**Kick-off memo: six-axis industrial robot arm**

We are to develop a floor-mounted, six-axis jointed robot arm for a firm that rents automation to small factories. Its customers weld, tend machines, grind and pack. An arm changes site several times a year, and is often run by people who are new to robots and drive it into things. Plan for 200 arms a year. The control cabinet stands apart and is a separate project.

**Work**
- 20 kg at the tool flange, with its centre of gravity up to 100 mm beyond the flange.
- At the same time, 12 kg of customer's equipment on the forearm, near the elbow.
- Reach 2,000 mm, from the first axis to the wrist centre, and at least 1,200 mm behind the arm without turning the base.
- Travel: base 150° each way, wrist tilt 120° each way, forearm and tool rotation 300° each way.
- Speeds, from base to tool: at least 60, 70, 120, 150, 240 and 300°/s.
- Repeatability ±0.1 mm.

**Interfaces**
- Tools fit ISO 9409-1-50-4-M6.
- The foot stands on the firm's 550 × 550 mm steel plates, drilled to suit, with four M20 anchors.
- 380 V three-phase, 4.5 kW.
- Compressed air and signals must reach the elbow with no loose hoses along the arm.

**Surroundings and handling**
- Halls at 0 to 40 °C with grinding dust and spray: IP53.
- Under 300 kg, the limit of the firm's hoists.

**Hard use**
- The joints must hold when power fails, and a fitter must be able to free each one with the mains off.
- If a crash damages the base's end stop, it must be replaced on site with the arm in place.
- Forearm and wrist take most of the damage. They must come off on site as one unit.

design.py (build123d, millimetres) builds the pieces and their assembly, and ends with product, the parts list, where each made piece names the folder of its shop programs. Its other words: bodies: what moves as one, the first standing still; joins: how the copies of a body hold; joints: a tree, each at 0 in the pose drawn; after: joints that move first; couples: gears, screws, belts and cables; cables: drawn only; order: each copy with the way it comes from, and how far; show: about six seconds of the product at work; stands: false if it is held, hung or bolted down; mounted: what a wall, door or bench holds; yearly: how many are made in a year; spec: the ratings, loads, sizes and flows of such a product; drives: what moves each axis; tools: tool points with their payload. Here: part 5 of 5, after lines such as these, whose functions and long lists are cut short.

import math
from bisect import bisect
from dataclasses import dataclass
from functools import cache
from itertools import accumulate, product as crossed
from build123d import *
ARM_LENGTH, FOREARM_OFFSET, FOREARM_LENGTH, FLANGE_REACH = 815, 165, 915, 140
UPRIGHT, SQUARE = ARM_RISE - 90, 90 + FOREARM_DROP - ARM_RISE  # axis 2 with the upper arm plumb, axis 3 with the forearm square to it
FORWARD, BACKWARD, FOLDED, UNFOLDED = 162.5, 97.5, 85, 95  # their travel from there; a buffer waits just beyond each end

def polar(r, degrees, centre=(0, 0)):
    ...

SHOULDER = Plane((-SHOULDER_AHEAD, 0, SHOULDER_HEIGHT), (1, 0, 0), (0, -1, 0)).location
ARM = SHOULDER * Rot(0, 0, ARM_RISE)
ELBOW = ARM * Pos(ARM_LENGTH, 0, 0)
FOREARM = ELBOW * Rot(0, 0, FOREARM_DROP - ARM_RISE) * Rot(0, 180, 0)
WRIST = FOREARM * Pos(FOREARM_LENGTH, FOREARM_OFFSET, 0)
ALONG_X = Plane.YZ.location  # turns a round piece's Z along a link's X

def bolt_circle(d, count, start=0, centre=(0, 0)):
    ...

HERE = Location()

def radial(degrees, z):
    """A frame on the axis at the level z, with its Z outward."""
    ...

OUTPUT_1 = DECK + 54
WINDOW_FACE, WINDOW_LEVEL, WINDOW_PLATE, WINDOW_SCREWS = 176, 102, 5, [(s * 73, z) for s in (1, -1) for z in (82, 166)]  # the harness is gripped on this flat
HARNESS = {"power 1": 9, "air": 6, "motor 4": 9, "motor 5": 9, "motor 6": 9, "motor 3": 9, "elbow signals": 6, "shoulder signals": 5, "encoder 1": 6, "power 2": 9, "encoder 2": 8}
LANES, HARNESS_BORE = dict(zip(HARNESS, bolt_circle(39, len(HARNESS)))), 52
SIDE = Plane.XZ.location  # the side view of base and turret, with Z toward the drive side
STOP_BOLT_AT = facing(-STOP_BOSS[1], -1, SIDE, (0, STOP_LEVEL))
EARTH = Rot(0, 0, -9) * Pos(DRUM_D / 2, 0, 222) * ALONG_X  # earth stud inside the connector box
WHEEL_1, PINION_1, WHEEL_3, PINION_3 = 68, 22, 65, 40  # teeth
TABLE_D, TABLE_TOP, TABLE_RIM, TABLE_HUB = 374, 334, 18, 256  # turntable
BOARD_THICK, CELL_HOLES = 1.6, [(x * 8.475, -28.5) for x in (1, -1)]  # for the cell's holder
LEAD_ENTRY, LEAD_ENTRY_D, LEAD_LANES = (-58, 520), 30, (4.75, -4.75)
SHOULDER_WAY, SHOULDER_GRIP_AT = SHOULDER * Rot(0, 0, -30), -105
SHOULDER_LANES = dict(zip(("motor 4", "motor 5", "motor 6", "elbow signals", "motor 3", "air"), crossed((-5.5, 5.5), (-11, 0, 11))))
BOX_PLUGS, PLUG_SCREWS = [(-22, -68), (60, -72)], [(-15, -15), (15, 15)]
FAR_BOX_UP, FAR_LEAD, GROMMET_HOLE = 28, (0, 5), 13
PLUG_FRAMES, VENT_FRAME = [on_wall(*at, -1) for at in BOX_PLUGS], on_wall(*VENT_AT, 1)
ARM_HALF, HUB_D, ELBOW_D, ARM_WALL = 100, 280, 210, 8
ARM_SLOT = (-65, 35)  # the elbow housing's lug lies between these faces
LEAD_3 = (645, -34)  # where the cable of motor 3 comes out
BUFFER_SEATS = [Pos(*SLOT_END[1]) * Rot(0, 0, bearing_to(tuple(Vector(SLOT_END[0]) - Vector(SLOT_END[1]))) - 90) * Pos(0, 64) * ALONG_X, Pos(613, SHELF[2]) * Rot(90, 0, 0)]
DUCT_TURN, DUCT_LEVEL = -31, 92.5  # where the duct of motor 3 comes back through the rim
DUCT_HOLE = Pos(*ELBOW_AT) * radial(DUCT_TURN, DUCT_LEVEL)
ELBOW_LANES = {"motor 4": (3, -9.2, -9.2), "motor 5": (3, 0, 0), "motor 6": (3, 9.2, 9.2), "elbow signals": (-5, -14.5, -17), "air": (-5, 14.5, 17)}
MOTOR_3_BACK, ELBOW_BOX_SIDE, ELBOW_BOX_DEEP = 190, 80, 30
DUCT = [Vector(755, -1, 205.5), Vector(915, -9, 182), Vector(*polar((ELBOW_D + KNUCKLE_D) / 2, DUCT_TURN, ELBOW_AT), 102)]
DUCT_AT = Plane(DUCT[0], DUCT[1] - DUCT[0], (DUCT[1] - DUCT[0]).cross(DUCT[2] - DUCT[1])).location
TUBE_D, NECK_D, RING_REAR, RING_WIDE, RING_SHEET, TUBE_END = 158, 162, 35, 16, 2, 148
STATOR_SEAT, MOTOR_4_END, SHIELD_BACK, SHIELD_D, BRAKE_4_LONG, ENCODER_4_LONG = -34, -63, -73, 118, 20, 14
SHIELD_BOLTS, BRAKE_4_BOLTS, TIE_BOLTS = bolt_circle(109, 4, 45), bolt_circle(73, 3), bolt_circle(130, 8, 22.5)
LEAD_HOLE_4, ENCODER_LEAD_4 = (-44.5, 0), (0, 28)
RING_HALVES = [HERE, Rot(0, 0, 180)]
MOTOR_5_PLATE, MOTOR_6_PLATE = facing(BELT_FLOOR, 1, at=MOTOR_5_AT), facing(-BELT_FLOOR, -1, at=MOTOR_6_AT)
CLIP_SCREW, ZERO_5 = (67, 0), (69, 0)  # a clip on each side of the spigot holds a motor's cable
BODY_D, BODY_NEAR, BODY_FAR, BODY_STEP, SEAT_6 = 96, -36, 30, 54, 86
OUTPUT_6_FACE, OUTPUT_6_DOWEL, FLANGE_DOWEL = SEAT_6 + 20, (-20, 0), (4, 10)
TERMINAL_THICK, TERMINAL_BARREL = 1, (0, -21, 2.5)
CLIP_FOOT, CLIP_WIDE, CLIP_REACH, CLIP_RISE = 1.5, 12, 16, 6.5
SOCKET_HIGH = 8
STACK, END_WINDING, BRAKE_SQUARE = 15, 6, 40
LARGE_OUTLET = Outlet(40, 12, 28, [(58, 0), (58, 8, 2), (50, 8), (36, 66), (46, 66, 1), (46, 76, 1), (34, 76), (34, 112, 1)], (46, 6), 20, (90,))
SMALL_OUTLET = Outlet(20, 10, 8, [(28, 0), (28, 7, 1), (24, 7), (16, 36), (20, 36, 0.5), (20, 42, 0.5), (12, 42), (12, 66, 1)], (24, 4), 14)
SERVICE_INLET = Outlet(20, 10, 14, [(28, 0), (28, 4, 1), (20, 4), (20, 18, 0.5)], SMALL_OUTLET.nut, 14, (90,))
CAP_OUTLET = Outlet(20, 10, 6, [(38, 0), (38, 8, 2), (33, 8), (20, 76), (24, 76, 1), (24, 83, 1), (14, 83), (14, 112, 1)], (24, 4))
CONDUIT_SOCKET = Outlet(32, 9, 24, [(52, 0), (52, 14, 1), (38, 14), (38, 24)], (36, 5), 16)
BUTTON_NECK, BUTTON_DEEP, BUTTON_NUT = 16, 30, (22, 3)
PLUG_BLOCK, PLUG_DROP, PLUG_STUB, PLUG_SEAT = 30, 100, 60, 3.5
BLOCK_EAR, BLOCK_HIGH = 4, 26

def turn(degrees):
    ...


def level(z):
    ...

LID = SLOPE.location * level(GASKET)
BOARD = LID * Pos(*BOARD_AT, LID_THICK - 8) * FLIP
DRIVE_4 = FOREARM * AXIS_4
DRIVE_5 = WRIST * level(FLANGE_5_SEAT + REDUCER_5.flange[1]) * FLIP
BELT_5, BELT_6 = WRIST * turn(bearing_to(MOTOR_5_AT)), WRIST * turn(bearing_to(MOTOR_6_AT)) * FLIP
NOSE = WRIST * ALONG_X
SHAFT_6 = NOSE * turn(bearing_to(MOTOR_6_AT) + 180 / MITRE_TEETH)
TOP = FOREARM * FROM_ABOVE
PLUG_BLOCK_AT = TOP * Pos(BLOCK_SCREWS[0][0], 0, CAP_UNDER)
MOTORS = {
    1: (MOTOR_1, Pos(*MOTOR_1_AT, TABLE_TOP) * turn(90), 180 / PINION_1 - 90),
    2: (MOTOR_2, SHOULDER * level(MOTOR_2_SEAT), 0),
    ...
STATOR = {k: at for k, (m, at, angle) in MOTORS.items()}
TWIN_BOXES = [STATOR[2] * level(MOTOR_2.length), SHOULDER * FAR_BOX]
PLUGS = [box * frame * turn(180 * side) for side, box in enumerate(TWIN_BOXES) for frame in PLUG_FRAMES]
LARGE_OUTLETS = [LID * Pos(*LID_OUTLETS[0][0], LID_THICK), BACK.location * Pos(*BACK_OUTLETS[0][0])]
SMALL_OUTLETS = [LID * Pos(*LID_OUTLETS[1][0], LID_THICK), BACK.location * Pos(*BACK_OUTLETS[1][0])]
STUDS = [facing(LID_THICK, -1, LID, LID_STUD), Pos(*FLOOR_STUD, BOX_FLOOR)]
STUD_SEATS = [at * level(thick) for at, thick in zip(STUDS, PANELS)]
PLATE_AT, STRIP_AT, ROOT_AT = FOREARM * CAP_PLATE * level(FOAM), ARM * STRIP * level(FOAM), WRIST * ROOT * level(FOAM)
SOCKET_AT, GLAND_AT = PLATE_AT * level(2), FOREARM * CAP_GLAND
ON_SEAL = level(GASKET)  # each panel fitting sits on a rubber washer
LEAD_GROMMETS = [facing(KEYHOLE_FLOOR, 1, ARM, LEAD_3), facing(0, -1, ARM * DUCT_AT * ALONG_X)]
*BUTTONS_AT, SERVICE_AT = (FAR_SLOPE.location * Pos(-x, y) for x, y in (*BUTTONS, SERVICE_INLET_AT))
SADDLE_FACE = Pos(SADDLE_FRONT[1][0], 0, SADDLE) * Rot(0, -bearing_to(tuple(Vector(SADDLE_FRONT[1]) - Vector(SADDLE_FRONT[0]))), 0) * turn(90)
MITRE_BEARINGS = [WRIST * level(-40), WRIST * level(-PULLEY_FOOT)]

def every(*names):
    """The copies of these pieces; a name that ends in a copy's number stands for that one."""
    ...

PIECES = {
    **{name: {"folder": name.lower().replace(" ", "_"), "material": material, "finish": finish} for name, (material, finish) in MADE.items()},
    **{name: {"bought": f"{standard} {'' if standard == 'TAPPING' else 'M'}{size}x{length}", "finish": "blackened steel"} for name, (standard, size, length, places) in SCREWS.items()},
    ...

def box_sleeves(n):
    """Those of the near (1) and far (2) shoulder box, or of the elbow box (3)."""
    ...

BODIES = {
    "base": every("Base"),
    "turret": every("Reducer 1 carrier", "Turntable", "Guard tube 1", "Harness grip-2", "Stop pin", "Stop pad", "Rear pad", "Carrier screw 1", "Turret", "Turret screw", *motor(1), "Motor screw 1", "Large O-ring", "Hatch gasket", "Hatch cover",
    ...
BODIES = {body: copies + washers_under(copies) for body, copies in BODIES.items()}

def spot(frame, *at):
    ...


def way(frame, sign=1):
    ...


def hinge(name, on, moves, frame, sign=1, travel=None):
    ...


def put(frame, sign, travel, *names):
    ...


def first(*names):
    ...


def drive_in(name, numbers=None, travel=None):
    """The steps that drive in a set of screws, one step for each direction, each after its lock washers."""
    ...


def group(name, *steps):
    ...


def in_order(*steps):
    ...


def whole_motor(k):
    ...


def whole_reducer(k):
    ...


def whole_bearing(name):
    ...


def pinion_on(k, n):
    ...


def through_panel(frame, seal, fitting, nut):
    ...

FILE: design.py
def panel_fittings(k, large, small):
    """The two outlets and the earth stud of the lid (1) or the box (2)."""
    large_at, small_at, stud_at = LARGE_OUTLETS[k - 1], SMALL_OUTLETS[k - 1], STUDS[k - 1]
    return [put(stud_at, -1, 20, f"Earth stud-{k}"), put(stud_at, 1, 20, f"Earth terminal-{k}"), put(stud_at, 1, 20, f"Earth nut-{k}"),
            *through_panel(large_at, f"Large seal-{k}", large, f"Large lock nut-{k}"), *through_panel(small_at, f"Small seal-{k}", small, f"Small lock nut-{k}")]


def wrist_motor(k, n):
    plate = WRIST * (MOTOR_5_PLATE, MOTOR_6_PLATE)[n - 1]
    return [group(f"motor {k}", first(f"Motor plate-{n}"), put(plate, -1, 40, *whole_motor(k)), drive_in(f"Motor screw {k}", travel=130)),
            put(plate, 1, 160, f"@motor {k}"), *drive_in("Motor plate screw", range(3 * n - 2, 3 * n + 1))]


def twin_box(n):
    return [group(f"shoulder box {n}", first(f"Shoulder box-{n}"), put(TWIN_BOXES[n - 1], -1, 20, f"Shoulder box floor-{n}"), put(TWIN_BOXES[n - 1] * VENT_FRAME, 1, 30, f"Box vent-{n}"),
                  [put(PLUGS[2 * n - 1], 1, 40, plug) for plug in every("Angled plug", "Signal plug")[2 * n - 2:2 * n]], drive_in("Plug screw", range(4 * n - 3, 4 * n + 1), 130)),
            put(TWIN_BOXES[n - 1], 1, 80, f"@shoulder box {n}"), put(TWIN_BOXES[n - 1], 1, 60, *box_sleeves(n)), *drive_in(("Near box screw", "Far box screw")[n - 1])]


ALONG_ARM = ARM * ALONG_X
ORDER = in_order(
    first("Base"), drive_in("Jack screw"), put(HERE, 1, 20, "Jack nut"), drive_in("Drain plug", [1]), put(ALONG_X, 1, 60, "Window plate"), drive_in("Window screw"), put(ALONG_X, 1, 60, "Harness grip-1"),
    group("reducer 1", first(*whole_reducer(1)), put(HERE, -1, 20, "Case seal")), put(HERE, 1, 160, "@reducer 1"), drive_in("Case screw 1", travel=130),
    group("wheel 1", first("Wheel 1"), put(HERE, 1, 20, "Wheel seal")), put(HERE, 1, 60, "@wheel 1"), drive_in("Wheel screw 1"),
    group("turntable", first("Turntable"), put(HERE, 1, 170, "Guard tube 1"), put(HERE, 1, 60, "Stop pin"), put(HERE, 1, 20, "Harness grip-2"), drive_in("Grease plug", [3, 4])),
    group("turret", first("Turret"), put(HERE, -1, 40, "@turntable"), drive_in("Turret screw")),
    put(HERE, 1, 170, "@turret"), drive_in("Carrier screw 1", travel=600), put(STOP_BOLT_AT, 1, 120, "Stop bolt"), drive_in("Stop screw"), put(HERE, 1, 220, "Large O-ring-1"),
    group("motor 1", first(*whole_motor(1)), pinion_on(1, 1)), put(HERE, 1, 240, "@motor 1"), drive_in("Motor screw 1", travel=220),
    put(HERE, 1, 20, "Hatch gasket"), put(HERE, 1, 20, "Hatch cover"), drive_in("Hatch screw"), put(HERE, 1, 40, "Lifting eye"), put(HERE, 1, 40, "Conduit holder", "Conduit holder sleeve"),
    put(SIDE, 1, 40, "Grommet"), put(SADDLE_FACE, 1, 30, "Stop pad"), put(HERE, 1, 30, "Rear pad"),
    group("upper arm", first("Upper arm"), drive_in("Arm plug", travel=210), put(ARM, 1, 150, *whole_reducer(2)), drive_in("Case screw 2", travel=130), put(ARM, -1, 30, *whole_bearing("Shoulder bearing")),
          put(STRIP_AT, 1, 30, "Strip gasket"), put(STRIP_AT, 1, 30, "Cable strip"), drive_in("Strip screw"), put(ARM, 1, 40, "Lead grommet-1"), drive_in("Drain plug", [2]),
          [put(ARM * seat, 1, 20, copy) for seat, copy in zip(BUFFER_SEATS, every("Buffer"))], put(ARM, 1, 70, "Lid dowel", "Elbow dowel-2", "Elbow dowel-4")),
    put(HERE, 1, 320, "@upper arm"), put(SHOULDER, -1, 110, "Shoulder trunnion"), drive_in("Shoulder trunnion screw"), put(SHOULDER, -1, 90, "Shoulder grip"),
    group("motor cup", first("Motor cup"), drive_in("Way plug"), put(SHOULDER, 1, 110, "Grease pipe"), put(SHOULDER, -1, 20, "Large O-ring-2"), put(SHOULDER, 1, 100, "Large O-ring-3")),
    put(SHOULDER, 1, 150, "@motor cup"), drive_in("Cup screw"), drive_in("Carrier screw 2", travel=160),
    put(SHOULDER, 1, 170, *whole_motor(2)), drive_in("Motor screw 2", travel=180), put(SHOULDER, 1, 100, "Shoulder plate near"), drive_in("Near plate screw"),
    put(SHOULDER, 1, 60, "Breather"), put(SHOULDER, 1, 60, "Cluster plate-1"), drive_in("Shoulder cluster screw"), drive_in("Grease plug", [1]),
    put(SHOULDER, -1, 40, "Shoulder plate far"), drive_in("Far plate screw"), put(SHOULDER, -1, 20, "Small grommet"), twin_box(1), twin_box(2),
    group("elbow", first("Elbow housing"), put(ELBOW, 1, 60, "Elbow dowel-1"), put(ELBOW, 1, 100, *whole_reducer(3)), drive_in("Case screw 3"), drive_in("Drain plug", [3]),
          put(ELBOW, -1, 30, *whole_bearing("Elbow bearing")),
          put(TOP, 1, 130, "Plug block"), drive_in("Plug block screw", travel=130)),
    put(ALONG_ARM, 1, 420, "@elbow"), put(ELBOW, -1, 70, "Elbow trunnion"), drive_in("Elbow trunnion screw"), put(ELBOW, -1, 50, "Harness clamp"), drive_in("Clamp screw"),
    put(ELBOW, -1, 20, "Elbow cover"), drive_in("Elbow cover screw"),
    group("elbow hub", first("Elbow hub"), put(ELBOW, -1, 20, "Elbow dowel-3")),
    put(ELBOW, 1, 90, "@elbow hub"), drive_in("Hub screw"), drive_in("Carrier screw 3"), put(ELBOW, 1, 90, "Wheel 3"), drive_in("Wheel screw 3"),
    group("motor 3", first("Gear lid"), put(ARM, 1, 20, "Small O-ring"), put(ARM, 1, 40, *whole_motor(3)), drive_in("Motor screw 3", travel=130), pinion_on(3, 2),
          put(ARM, 1, 20, "Cluster plate-2"), drive_in("Elbow cluster screw"), drive_in("Grease plug", [2])),
    put(ARM, 1, 70, "@motor 3"), drive_in("Gear lid screw"),
    group("elbow duct", first("Elbow duct"), put(LEAD_GROMMETS[1], 1, 20, "Lead grommet-2")),
    group("elbow box", first("Elbow box"), put(ARM, -1, 20, "Elbow box floor"), put(ARM * DUCT_AT * ALONG_X, 1, 30, "@elbow duct")), put(ARM, 1, 140, "@elbow box"),
    put(ARM, 1, 40, *box_sleeves(3)), drive_in("Elbow box screw"),
    group("drive 4", first("Drive housing"), put(DRIVE_4, 1, 80, *whole_reducer(4)), drive_in("Bench screw"), put(DRIVE_4, -1, 60, "Rotor shaft"), drive_in("Rotor screw", travel=110),
          put(DRIVE_4, -1, 90, "Motor 4 stator", "Motor 4 windings", "Motor 4 rotor"), put(DRIVE_4, -1, 60, *whole_bearing("Rotor bearing")), put(DRIVE_4, -1, 60, "End shield"), drive_in("Shield screw"),
          put(DRIVE_4, -1, 50, "Brake 4 body", "Brake 4 hub", "Brake 4 disc"), put(DRIVE_4, -1, 30, "Encoder 4 reader", "Encoder 4 ring"), put(DRIVE_4, -1, 20, "Guard bush"),
          put(DRIVE_4, -1, 20, "Brake sleeve"), drive_in("Brake screw")),
    put(DRIVE_4, 1, 150, "@drive 4"), drive_in("Flange screw 4"),
    group("forearm hub", first("Forearm hub"), put(DRIVE_4, -1, 30, "Guard tube 4")), put(DRIVE_4, 1, 180, "@forearm hub"), drive_in("Output screw 4"),
    group("forearm", first("Fork"), put(DRIVE_4, -1, 30, "Cable clip"), drive_in("Clip screw"), put(DRIVE_4, -1, 30, "Forearm tube"), drive_in("Tie bolt"),
          [{"put": every(name), "path": [[30 * v for v in way(NOSE)], [140 * v for v in way(TOP)]]} for name in ("Root gasket", "Root cover")], drive_in("Root cover screw", travel=220),
          wrist_motor(5, 1), wrist_motor(6, 2), group("wrist body", first("Wrist body"), drive_in("Drain plug", [4])),
          put(NOSE, 1, 140, "@wrist body"), put(WRIST, 1, 60, *whole_reducer(5)), drive_in("Flange screw 5"), drive_in("Output screw 5", travel=120),
          group("input 6", first(*whole_reducer(6)), put(NOSE, -1, 20, "Input stub"), drive_in("Input screw 6"), put(NOSE, -1, 30, "Mitre gear-2"), put(SHAFT_6 * ALONG_X, 1, 50, "Gear pin-2")),
          put(NOSE, 1, 90, "@input 6"), put(NOSE, 1, 40, "Nose sleeve"), drive_in("Nose screw"), drive_in("Nose plug", travel=20),
          group("tool flange", first("Tool flange"), put(NOSE, -1, 20, "Flange dowel")), put(NOSE, 1, 20, "@tool flange"), drive_in("Output screw 6"),
          group("mitre shaft", first("Mitre shaft"), put(WRIST, -1, 60, "Mitre bearing outer ring-1", "Mitre bearing inner ring-1"), put(BELT_6, -1, 30, "Mitre gear-1"), put(BELT_6 * ALONG_X, 1, 40, "Gear pin-1")),
          group("cartridge", first("Wrist cartridge"), put(WRIST, 1, 60, "@mitre shaft"), put(WRIST, -1, 50, "Mitre spacer"),
                put(WRIST, -1, 30, "Mitre bearing outer ring-2", "Mitre bearing inner ring-2"), put(BELT_6 * ALONG_X, 1, 50, "Key"), put(WRIST, -1, 40, *whole_bearing("Wrist bearing"))),
          put(WRIST, -1, 80, "@cartridge"), drive_in("Cartridge screw"), put(WRIST, -1, 30, "Bearing cap"), drive_in("Bearing cap screw"),
          put(WRIST, -1, 40, "Pulley-2", "Pulley-3"), put(WRIST, -1, 30, "Belt-2"), put(WRIST, -1, 20, "Pulley flange-2", "Pulley flange-3"),
          put(WRIST, 1, 40, "Pulley-1"), put(WRIST, 1, 30, "Belt-1"), put(WRIST, 1, 20, "Pulley flange-1"), drive_in("Pulley screw"), put(WRIST, 1, 30, "Reducer pulley"), drive_in("Input screw 5"),
          put(WRIST, 1, 30, "Cover gasket-1"), put(WRIST, 1, 30, "Wrist cover far"), put(WRIST, -1, 30, "Cover gasket-2"), put(WRIST, -1, 30, "Wrist cover near"), drive_in("Cover screw")),
    put(DRIVE_4, 1, 40, "@forearm"), drive_in("Coupling screw"), [put(DRIVE_4 * half * radial(90, 0), 1, 90, copy) for half, copy in zip(RING_HALVES, every("Bright ring"))], drive_in("Ring screw"),
    group("cap plate", first("Cap plate"), put(SOCKET_AT, 1, 10, "Socket seal"), put(SOCKET_AT, 1, 20, "Conduit socket", "Conduit socket sleeve"), put(SOCKET_AT, -1, 20, "Socket lock nut")),
    group("cap", first("Elbow cap"), put(GLAND_AT, 1, 10, "Small seal-3"), put(GLAND_AT, 1, 20, "Cap outlet"), put(GLAND_AT, -1, 160, "Small lock nut-3"),
          put(SOCKET_AT, 1, 20, "Plate gasket"), put(SOCKET_AT, 1, 20, "@cap plate"), drive_in("Cap plate screw")),

    put(TOP, 1, 130, "Cap gasket low"), put(TOP, 1, 130, "Cap gasket front"), put(TOP, 1, 130, "@cap"), drive_in("Cap screw", travel=130),
    put(EARTH, 1, 20, "Earth terminal-3"), drive_in("Earth screw"), put(SIDE, 1, 40, "Pad gasket-1"), put(SIDE, -1, 40, "Pad gasket-2"),
    group("near wing", first("Box wing near"), put(LID, -1, 10, "Lid nut")),
    group("connector box", first("Box hood"), put(HERE, -1, 40, "Box floor"), put(SIDE, 1, 40, "@near wing"), put(SIDE, -1, 40, "Box wing far"),
          put(ALONG_X, -1, 130, "Box seal"), panel_fittings(2, "User outlet", "Air inlet"),
          through_panel(SERVICE_AT, "Small seal-4", "Service inlet", "Small lock nut-4"), through_panel(SERVICE_AT, "Button seal", "Release button", "Button nut")),
    put(ALONG_X, 1, 240, "@connector box"), drive_in("Box screw"),
    group("box lid", first("Box lid"), put(LID, 1, 20, "Standoff"), put(LID, -1, 10, "Bracket nut"), drive_in("Bracket screw"), panel_fittings(1, "Large outlet", "Small outlet"),
          put(BOARD, 1, 20, "Battery board"), drive_in("Board screw")),
    put(LID, 1, 20, "Lid gasket"), put(LID, 1, 40, "@box lid"), drive_in("Lid screw"),
)


def cable(d, *legs, finish="black rubber"):
    """A cable through the corners of its legs (body, frame, corners). It rounds them at a little over three diameters, or at the radius that a corner gives as its fourth number."""
    corners = [(body, Vector(spot(frame, *p[:3])), max((3.01 * d, *p[3:]))) for body, frame, *points in legs for p in map(tuple, points)]
    ways = [(b[1] - a[1]).normalized() for a, b in zip(corners, corners[1:])]
    points = [(*corners[0][:2], ways[0])]
    for (body, at, radius), before, after in zip(corners[1:], ways, ways[1:]):
        run = radius * math.tan(math.radians(before.get_angle(after) / 2))
        for point in [(body, at - before * run, before), (body, at + after * run, after)]:
            if (point[1] - points[-1][1]).dot(point[2]) > 1:
                points.append(point)
    points.append((*corners[-1][:2], ways[-1]))
    return {"d": d, "finish": finish, "through": [[body, [round(v, 2) for v in at], [round(v, 3) for v in heading]] for body, at, heading in points]}


def from_base(name, frame, start, top=400):
    """From a plug in the connector box, by a loop that lets the lid be laid aside, to the window's grip; free round the inside of the base; up the guard tube to the second grip."""
    (x, y), (u, v, w) = LANES[name], start
    front, side, z = 115 + x, 138 + x, WINDOW_LEVEL - y
    in_box = [(330, x, z)] if frame in (USER, AIR) else [(300 - x, 15 + x, 185 - y), (350, 55 + x, 150 - y), (400, x, z)]
    in_base = [(front, x, z, 55 - x), (front, side, z, 70 + x), (-side, side, z, side), (-side, -side, z, 78 + x), (x, -side, z, 55 + x), (x, y, z, 60 + y)]
    return [HARNESS[name], ("base", frame, start, (u, v, w + math.copysign(40, w))), ("base", HERE, *in_box, *in_base), ("turret", HERE, (x, y, TABLE_TOP), (x, y, top))]


def up_the_arm(name):
    """Through the far cheek of the turret and the grip in the shoulder trunnion; it lies free in the upper arm, and twists there."""
    u, v = SHOULDER_LANES[name]
    layer, out = -138.5 + u, -53 - v
    return [("turret", HERE, (-30 + 1.5 * v, -layer, 455)), ("turret", SHOULDER_WAY, (130, v, layer), (u, v, layer)), ("upper arm", SHOULDER_WAY, (u, v, out)), ("upper arm", ARM, (330, 0.3 * v - u, out))]


def to_elbow(name, frame, start):
    """On through the clamp in the arm's far cheek, by a loop under the cover into the trunnion, and free up the lug."""
    u, v, lane = ELBOW_LANES[name]
    clamped = ARM_SLOT[0] - ARM_WALL - 5
    return [*from_base(name, frame, start), *up_the_arm(name), ("upper arm", ARM, (450, lane, -56), (540, lane, clamped), (740, lane, clamped), (775, v, -114 - u), (ARM_LENGTH + u, v, -114 - u)),
            ("elbow", FOREARM, (v, u, 41 + u), (v, 205, 41 + u))]


def block_socket(x, y, rise=30):
    return ("elbow", PLUG_BLOCK_AT, (x, y, BLOCK_HIGH - 8), (x, y, BLOCK_HIGH + rise))


def to_block(name, start, x, y):
    return [*to_elbow(name, POWER, start), ("elbow", PLUG_BLOCK_AT, (x, y, BLOCK_HIGH + 32), (x, y, BLOCK_HIGH - 8))]


def to_wrist(k, side):
    """Free from the plug block through the guard tube and a coil in the forearm tube to a clip; the two cables wind as a two-start helix."""
    m, frame, r = MOTORS[k][0], DRIVE_4 * turn(90 - 90 * side), CLIP_SCREW[0] - CLIP_REACH
    end = TUBE_END - 5 - CLIP_RISE
    coil = [(*polar(r / math.cos(math.pi / 6), 150 + 60 * n), end - 6.5 * (6 - n), r - 4) for n in range(7)]
    return [block_socket(15, 8 * side), ("elbow", frame, (0, -4.75, -330)),
            ("forearm", frame, (0, -4.75, 60), (*polar(42, -25), 80), (*polar(59, 30), 86), (*polar(59, 90), 92), *coil, (*polar(r / math.cos(math.pi / 6), 210), end), (*polar(36, 270), 185), (*polar(36, 300), 255)),
            ("forearm", STATOR[k], (-46, 0, m.length + 5), (-29, 0, m.length + 5))]


def to_plug(k):
    (x, z), lane = LEAD_ENTRY, LEAD_LANES[k]
    return [("turret", HERE, (x + lane, -126, 450), (x + lane, -126, z), (x + lane, -206 - lane, z), (x - 62, -230 - lane, z - 24)), ("turret", PLUGS[1], (40, lane, PLUG_DROP)),
            ("turret", PLUGS[k], (15, lane * k, PLUG_DROP))]


def from_board(plug, across=0, rise=36):
    x, y = BOARD_PLUGS[plug]
    return ("base", BOARD, (x + across, y, PLUG_TOP), (x + across, y, PLUG_TOP + rise))


def to_panel(frame, deep):
    return ("base", frame * ON_SEAL, (0, 0, -deep - 22), (0, 0, -deep))


POWER, USER, SIGNAL, AIR = (at * ON_SEAL for at in LARGE_OUTLETS + SMALL_OUTLETS)
POWER_PINS = dict(zip(("power 1", "power 2", "motor 3", "motor 4", "motor 5", "motor 6"), ((*p, -LARGE_OUTLET.neck) for p in bolt_circle(19, 6, 30))))
BOARD_PLUGS, PLUG_TOP = {"encoders": (0, -50), "brakes": (0, 50), "buttons": (-19, 10), "service": (-21, 48)}, BOARD_THICK + 6
GREEN_YELLOW, ORANGE, GREY = "green-yellow plastic", "orange rubber", "grey rubber"
CORES = zip(crossed((-2.6, 0, 2.6), (-1.3, 1.3)), ["black plastic"] * 3 + [GREEN_YELLOW, "red plastic", "blue plastic"])
CABLES = [
    cable(*from_base("power 1", POWER, POWER_PINS["power 1"], 495), ("turret", HERE, (-52, 12, 495), (-52, 12, 467)), finish=ORANGE),
    cable(*from_base("encoder 1", BOARD, from_board("encoders")[2], 487), ("turret", HERE, (-52, -12, 487), (-52, -12, 467))),
    cable(*from_base("power 2", POWER, POWER_PINS["power 2"]), *to_plug(0)),
    cable(*from_base("encoder 2", BOARD, from_board("encoders", 8)[2]), *to_plug(1)),
    *(cable(2.4, ("turret", TWIN_BOXES[0], (BOX_PLUGS[0][0] + u, BOX_PLUGS[0][1], 25 + v), (u - 12, v - 38, 25 + v), (u - 12, v - 38, SOCKET_HIGH)), finish=colour) for (u, v), colour in CORES),
    cable(4, ("turret", TWIN_BOXES[0], (*BOX_PLUGS[1], 23), (60, -38, 23), (12, -38, 23), (12, -38, SOCKET_HIGH))),
    cable(*from_base("motor 3", POWER, POWER_PINS["motor 3"]), *up_the_arm("motor 3"), ("upper arm", ARM, (480, LEAD_3[1], 48), (*LEAD_3, 48), (*LEAD_3, 105), (684, -50, 105), (790, -47, 93), (845, -34, DUCT_LEVEL)),
          ("upper arm", ARM * DUCT_HOLE, (0, 0, 66), (0, 0, 146)), ("upper arm", ARM, DUCT[1], DUCT[0], (739, 0, MOTOR_3_BACK + SOCKET_HIGH + 4.5))),
    *(cable(*to_block(name, POWER_PINS[name], *socket), finish=ORANGE) for name, socket in (("motor 4", (0, -8)), ("motor 5", (-15, -8)), ("motor 6", (-15, 8)))),
    cable(*to_elbow("elbow signals", USER, (5, 0, -12)), ("elbow", SOCKET_AT * ON_SEAL, (0, 0, -44), (0, 0, -CONDUIT_SOCKET.neck)), finish=GREY),
    cable(*to_elbow("air", AIR, (0, 0, -10)), ("elbow", GLAND_AT * ON_SEAL, (10, 25, -130), (0, 0, -50), (0, 0, -CAP_OUTLET.neck)), finish="blue plastic"),
    cable(*from_base("shoulder signals", USER, (-5, 0, -12)), ("turret", HERE, (-20, 70, 420), (-80, 132, 450)), ("turret", SHOULDER, (45, -95, -143), (0, -40, -150), (*FAR_LEAD, -150), (*FAR_LEAD, -193)),
          ("turret", TWIN_BOXES[1], (-22, -48, 25), (*BOX_PLUGS[0], 25)), finish=GREY),
    cable(4, ("turret", TWIN_BOXES[1], (-18, BOX_PLUGS[0][1], 20), (-18, -40, 20), (60, -40, 20), (*BOX_PLUGS[1], 20)), finish=GREY),
    cable(6, from_board("encoders", -8), ("base", SIGNAL, (0, 0, -50), (0, 0, -SMALL_OUTLET.neck))),
    cable(4, from_board("encoders", 4, 24), ("base", POWER, (0, 17, -38), (0, 17, -LARGE_OUTLET.neck))),
    cable(6, from_board("brakes", 0, 22), ("base", POWER, (-17, 0, -36), (-17, 0, -LARGE_OUTLET.neck)), finish=GREY),
    *(cable(3, from_board("buttons"), ("base", HERE, (380, 0, 215)), to_panel(at, BUTTON_DEEP), finish=GREY) for at in BUTTONS_AT),
    cable(5, from_board("service"), ("base", HERE, (380, -20, 130)), to_panel(SERVICE_AT, SERVICE_INLET.neck), finish=GREY),
    *(cable(3.5, ("base", POWER, (17, 0, -LARGE_OUTLET.neck), (17, 0, -28)), ("base", seat, (0, -45, 10), TERMINAL_BARREL), finish=GREEN_YELLOW) for seat in (*STUD_SEATS, EARTH)),
    cable(2.5, block_socket(0, 8), ("elbow", DRIVE_4, (-36, 20, -250), (*SHIELD_BOLTS[1], -112), (*SHIELD_BOLTS[1], SHIELD_BACK - 4)), finish=GREEN_YELLOW),
    cable(7, block_socket(0, 8), ("elbow", DRIVE_4, (-30, 0, -330), (*LEAD_HOLE_4, -150), (*LEAD_HOLE_4, STATOR_SEAT - STACK - END_WINDING)), finish=ORANGE),
    cable(3, block_socket(0, 8), ("elbow", DRIVE_4, (10, -41.5, -250), (0, -41.5, -150), (0, -41.5, SHIELD_BACK - 12)), finish=GREY),
    cable(4, block_socket(0, 8), ("elbow", DRIVE_4, (*ENCODER_LEAD_4, -250), (*ENCODER_LEAD_4, SHIELD_BACK - BRAKE_4_LONG - ENCODER_4_LONG))),
    *(cable(HARNESS[f"motor {k}"], *to_wrist(k, side), finish=ORANGE) for k, side in ((5, 1), (6, -1))),
]


def reducer_couple(follows, drive, ratio, *between):
    return {"follows": follows, "drive": drive, "ratio": ratio, "between": every(*between), "unit": True}


def drive(k, rated, peak, speed):
    return {"joint": f"axis {k}", "by": every(f"Motor {k} stator", f"Motor {k} rotor"), "rated": rated, "peak": peak, "speed": speed, "brake": True}


product = {
    "name": "Six-axis industrial robot, 20 kg, 2,000 mm",
    "yearly": 200,
    "pieces": PIECES,
    "bodies": BODIES,
    "joins": [[*every(a, b), how] for how, pairs in {
        "weld": [(a, b) for a in ("Box hood", "Box floor") for b in ("Box wing near", "Box wing far")] + [("Box hood", "Box floor")],
        # Standoffs, nuts and studs are clinched into their sheets
        "press": [*((copy, "Box lid") for copy in every("Standoff", "Bracket nut")), *((copy, "Box wing near") for copy in every("Lid nut")), ("Earth stud-1", "Box lid"), ("Earth stud-2", "Box floor"),
                  ("Wheel seal", "Wheel 1"), ("Case seal", "Reducer 1 case"), ("Grommet", "Turret"), ("Small grommet", "Shoulder plate far"), ("Lead grommet-1", "Upper arm"), ("Lead grommet-2", "Elbow duct"),
                  ("Harness grip-1", "Window plate"), ("Harness grip-2", "Guard tube 1"), ("Shoulder grip", "Shoulder trunnion"),
                  ("Rotor bearing inner ring", "Rotor shaft"), ("Wrist bearing inner ring", "Wrist cartridge"), *((copy, "Mitre shaft") for copy in every("Mitre bearing inner ring")),
                  ("Elbow dowel-1", "Elbow housing"), *((copy, "Upper arm") for copy in every("Lid dowel", "Elbow dowel-2", "Elbow dowel-4")), ("Elbow dowel-3", "Elbow hub"), ("Flange dowel", "Tool flange"),
                  ("Gear pin-1", "Mitre shaft"), ("Gear pin-2", "Input stub"), ("Key", "Mitre shaft")],
        # Round seats are bonded with retaining compound, the drive boxes with solvent cement, duct and vents with epoxy, rubber and foam with contact adhesive.
        "glue": [("Guard tube 1", "Turntable"), ("Shoulder bearing outer ring", "Upper arm"), ("Elbow bearing outer ring", "Elbow housing"), ("Rotor bearing outer ring", "End shield"),
                 ("Wrist bearing outer ring", "Fork"), *((copy, "Wrist cartridge") for copy in every("Mitre bearing outer ring")), ("Guard tube 4", "Forearm hub"),
                 ("Motor 4 stator", "Drive housing"), ("Motor 4 rotor", "Rotor shaft"), ("Brake 4 hub", "Rotor shaft"),
                 ("Encoder 4 ring", "Rotor shaft"), ("Elbow duct", "Elbow box"), ("Elbow box floor", "Elbow box"), ("Cap gasket low", "Elbow housing"), ("Cap gasket front", "Elbow housing"),
                 *((copy, "Base") for copy in every("Pad gasket")), *((copy, "Turret") for copy in every("Stop pad", "Rear pad")), ("Box seal-1", "Box floor"), ("Box seal-2", "Box hood"),
                 *((copy, "Motor cup") for copy in every("Grease pipe")), *((f"{piece}-{k}", f"Shoulder box-{k}") for piece in ("Shoulder box floor", "Box vent") for k in (1, 2))],
    }.items() for a, b in pairs],
    "joints": [
        hinge("axis 1", "base", "turret", level(OUTPUT_1), 1, [-170, 170]), hinge("input 1", "turret", "input 1", level(OUTPUT_1)), hinge("rotor 1", "turret", "rotor 1", STATOR[1]),
        # Far forward, axis 2 needs the elbow unfolded and the robot on a pedestal; the controller keeps the forearm off base and floor.
        {**hinge("axis 2", "turret", "upper arm", SHOULDER, -1, [UPRIGHT - FORWARD, UPRIGHT + BACKWARD]), "after": {"axis 3": SQUARE}}, hinge("rotor 2", "turret", "rotor 2", STATOR[2], -1),
        hinge("axis 3", "upper arm", "elbow", ELBOW, -1, [SQUARE - FOLDED, SQUARE + UNFOLDED]), hinge("input 3", "upper arm", "input 3", ELBOW, -1), hinge("rotor 3", "upper arm", "rotor 3", STATOR[3], -1),
        hinge("axis 4", "elbow", "forearm", DRIVE_4, 1, [-360, 360]), hinge("rotor 4", "elbow", "rotor 4", DRIVE_4),
        hinge("axis 5", "forearm", "wrist", WRIST, 1, [-135, 135]), hinge("input 5", "forearm", "input 5", DRIVE_5, -1), hinge("rotor 5", "forearm", "rotor 5", STATOR[5], -1),
        hinge("axis 6", "wrist", "flange", NOSE * level(OUTPUT_6_FACE), 1, [-360, 360]), hinge("input 6", "wrist", "input 6", NOSE * level(SEAT_6)),
        hinge("mitre shaft", "wrist", "mitre shaft", MITRE_BEARINGS[0]), hinge("rotor 6", "forearm", "rotor 6", STATOR[6]),
    ],
    "couples": [
        reducer_couple("input 1", "axis 1", -55, "Reducer 1 input", "Reducer 1 carrier"),
        {"follows": "rotor 1", "drive": "input 1", "ratio": -WHEEL_1 / PINION_1, "between": every("Pinion 1", "Wheel 1")},
        reducer_couple("rotor 2", "axis 2", 201, "Reducer 2 input", "Reducer 2 case"),
        reducer_couple("input 3", "axis 3", 105, "Reducer 3 input", "Reducer 3 case"),
        {"follows": "rotor 3", "drive": "input 3", "ratio": -WHEEL_3 / PINION_3, "between": every("Pinion 3", "Wheel 3")},
        reducer_couple("rotor 4", "axis 4", -100, "Reducer 4 wave generator", "Reducer 4 output"),
        reducer_couple("input 5", "axis 5", -100, "Reducer 5 wave generator", "Reducer 5 output"),
        {"follows": "rotor 5", "drive": "input 5", "between": every("Pulley-1", "Reducer pulley"), "belt": "Belt-1"},
        reducer_couple("input 6", "axis 6", -100, "Reducer 6 wave generator", "Reducer 6 output"),
        {"follows": "mitre shaft", "drive": "input 6", "ratio": 1, "between": every("Mitre gear")},
        # Rotor 6 also turns one to one with axis 5, which the controller takes out; a couple has one driver
        {"follows": "rotor 6", "drive": "mitre shaft", "between": every("Pulley-2", "Pulley-3"), "belt": "Belt-2"},
    ],
    # No rating is above the reducer's, or the motor's through its gearing with losses. Axis 5 holds 20 kg with its centre 110 mm beyond the flange.
    "drives": [drive(1, 650, 1900, 70), drive(2, 1220, 3050, 83), drive(3, 410, 1020, 138), drive(4, 100, 200, 168), drive(5, 52, 107, 270), {**drive(6, 31, 60, 337), "with": "axis 5"}],
    "tools": [{"on": "Tool flange-1", "at": spot(NOSE, 0, 0, FLANGE_REACH), "payload_kg": 20}],
    # Rails, all from the cabinet, which holds the fuses, the six servo drives and the two-channel stop relay; the stop cuts motor power and brake supply.
    #   Motor power, 380 V three-phase with earth, through the large outlet on the lid: motor 1 2.8 A (8.4 peak), motor 2 4.2 A (12.6), motor 3 2.8 A (8.4),
    #     motor 4 2 A (6), motor 5 1.2 A (3.6), motor 6 0.7 A (2.1). Motors 1 and 2 have a screened lead each, 4 x 0.75 mm2 and a brake pair, which ends in six single cores in the shoulder box.
    #     Motors 3 to 6 have a hybrid cable each, 4 x 0.5 mm2 with screened brake and encoder cores; those of 4 to 6 part at the plug block.
    #     Earth goes from that outlet to base, box and lid, each on its own bare stud, and in each motor's cable to its frame; that of motor 4 ends under a screw of the end shield.
    #   Brakes, 24 V, 2.6 A in all, one output of the cabinet for each, in the same cables; the board clamps each coil at about 35 V, so that it closes fast.
    #   Brake release, 24 V, 2.6 A, from a line of the cabinet that the stop doesn't cut, or from a pack on the service inlet; through the board, the enabling button and the axis's own.
    #   Encoders, 5 V, 0.9 A in all, through the small outlet on the lid and the board, whose 3.6 V lithium cell keeps the turn counts.
    #     Encoders 1 and 2 have a lead each; 3 to 6 share a bus that joins the hybrid cables behind the large outlet. The cores are drawn as their jackets
    #   User signals, 24 V, 2 A, from the user outlet on the back to the far shoulder box and the conduit socket; air, 6 bar, from the small inlet beside it to the cap's outlet.
    # Least free lengths between grips: 0.94 m for axis 1, 0.74 for axis 2 and 0.53 for axis 3, or 180 degrees a metre each way; 1.16 m for axis 4, in cables made for 360.
    "cables": CABLES,
    "order": ORDER,
    "show": [
        {"move": {"axis 1": -85, "axis 2": -60, "axis 3": 62, "axis 5": -80}, "seconds": 1.3},
        {"move": {"axis 2": -86, "axis 3": 60, "axis 5": -54, "axis 6": 90}, "seconds": 0.6},
        {"move": {"axis 2": -50, "axis 3": 66, "axis 5": -96}, "seconds": 0.6},
        {"move": {"axis 1": 90, "axis 2": -70, "axis 3": 84, "axis 4": 90, "axis 5": 60, "axis 6": -180}, "seconds": 2.5},
        {"move": {"axis 1": 0, "axis 2": 0, "axis 3": 0, "axis 4": 0, "axis 5": 0, "axis 6": 0}, "seconds": 1.3},
    ],
    "stands": False,
    "mounted": ["Base-1"],
    "spec": {"grams": 260000, "volts": 380, "watts": 4500, "ip": 53, "mates": [["Tool flange-1", "PCD 50"]]},
}
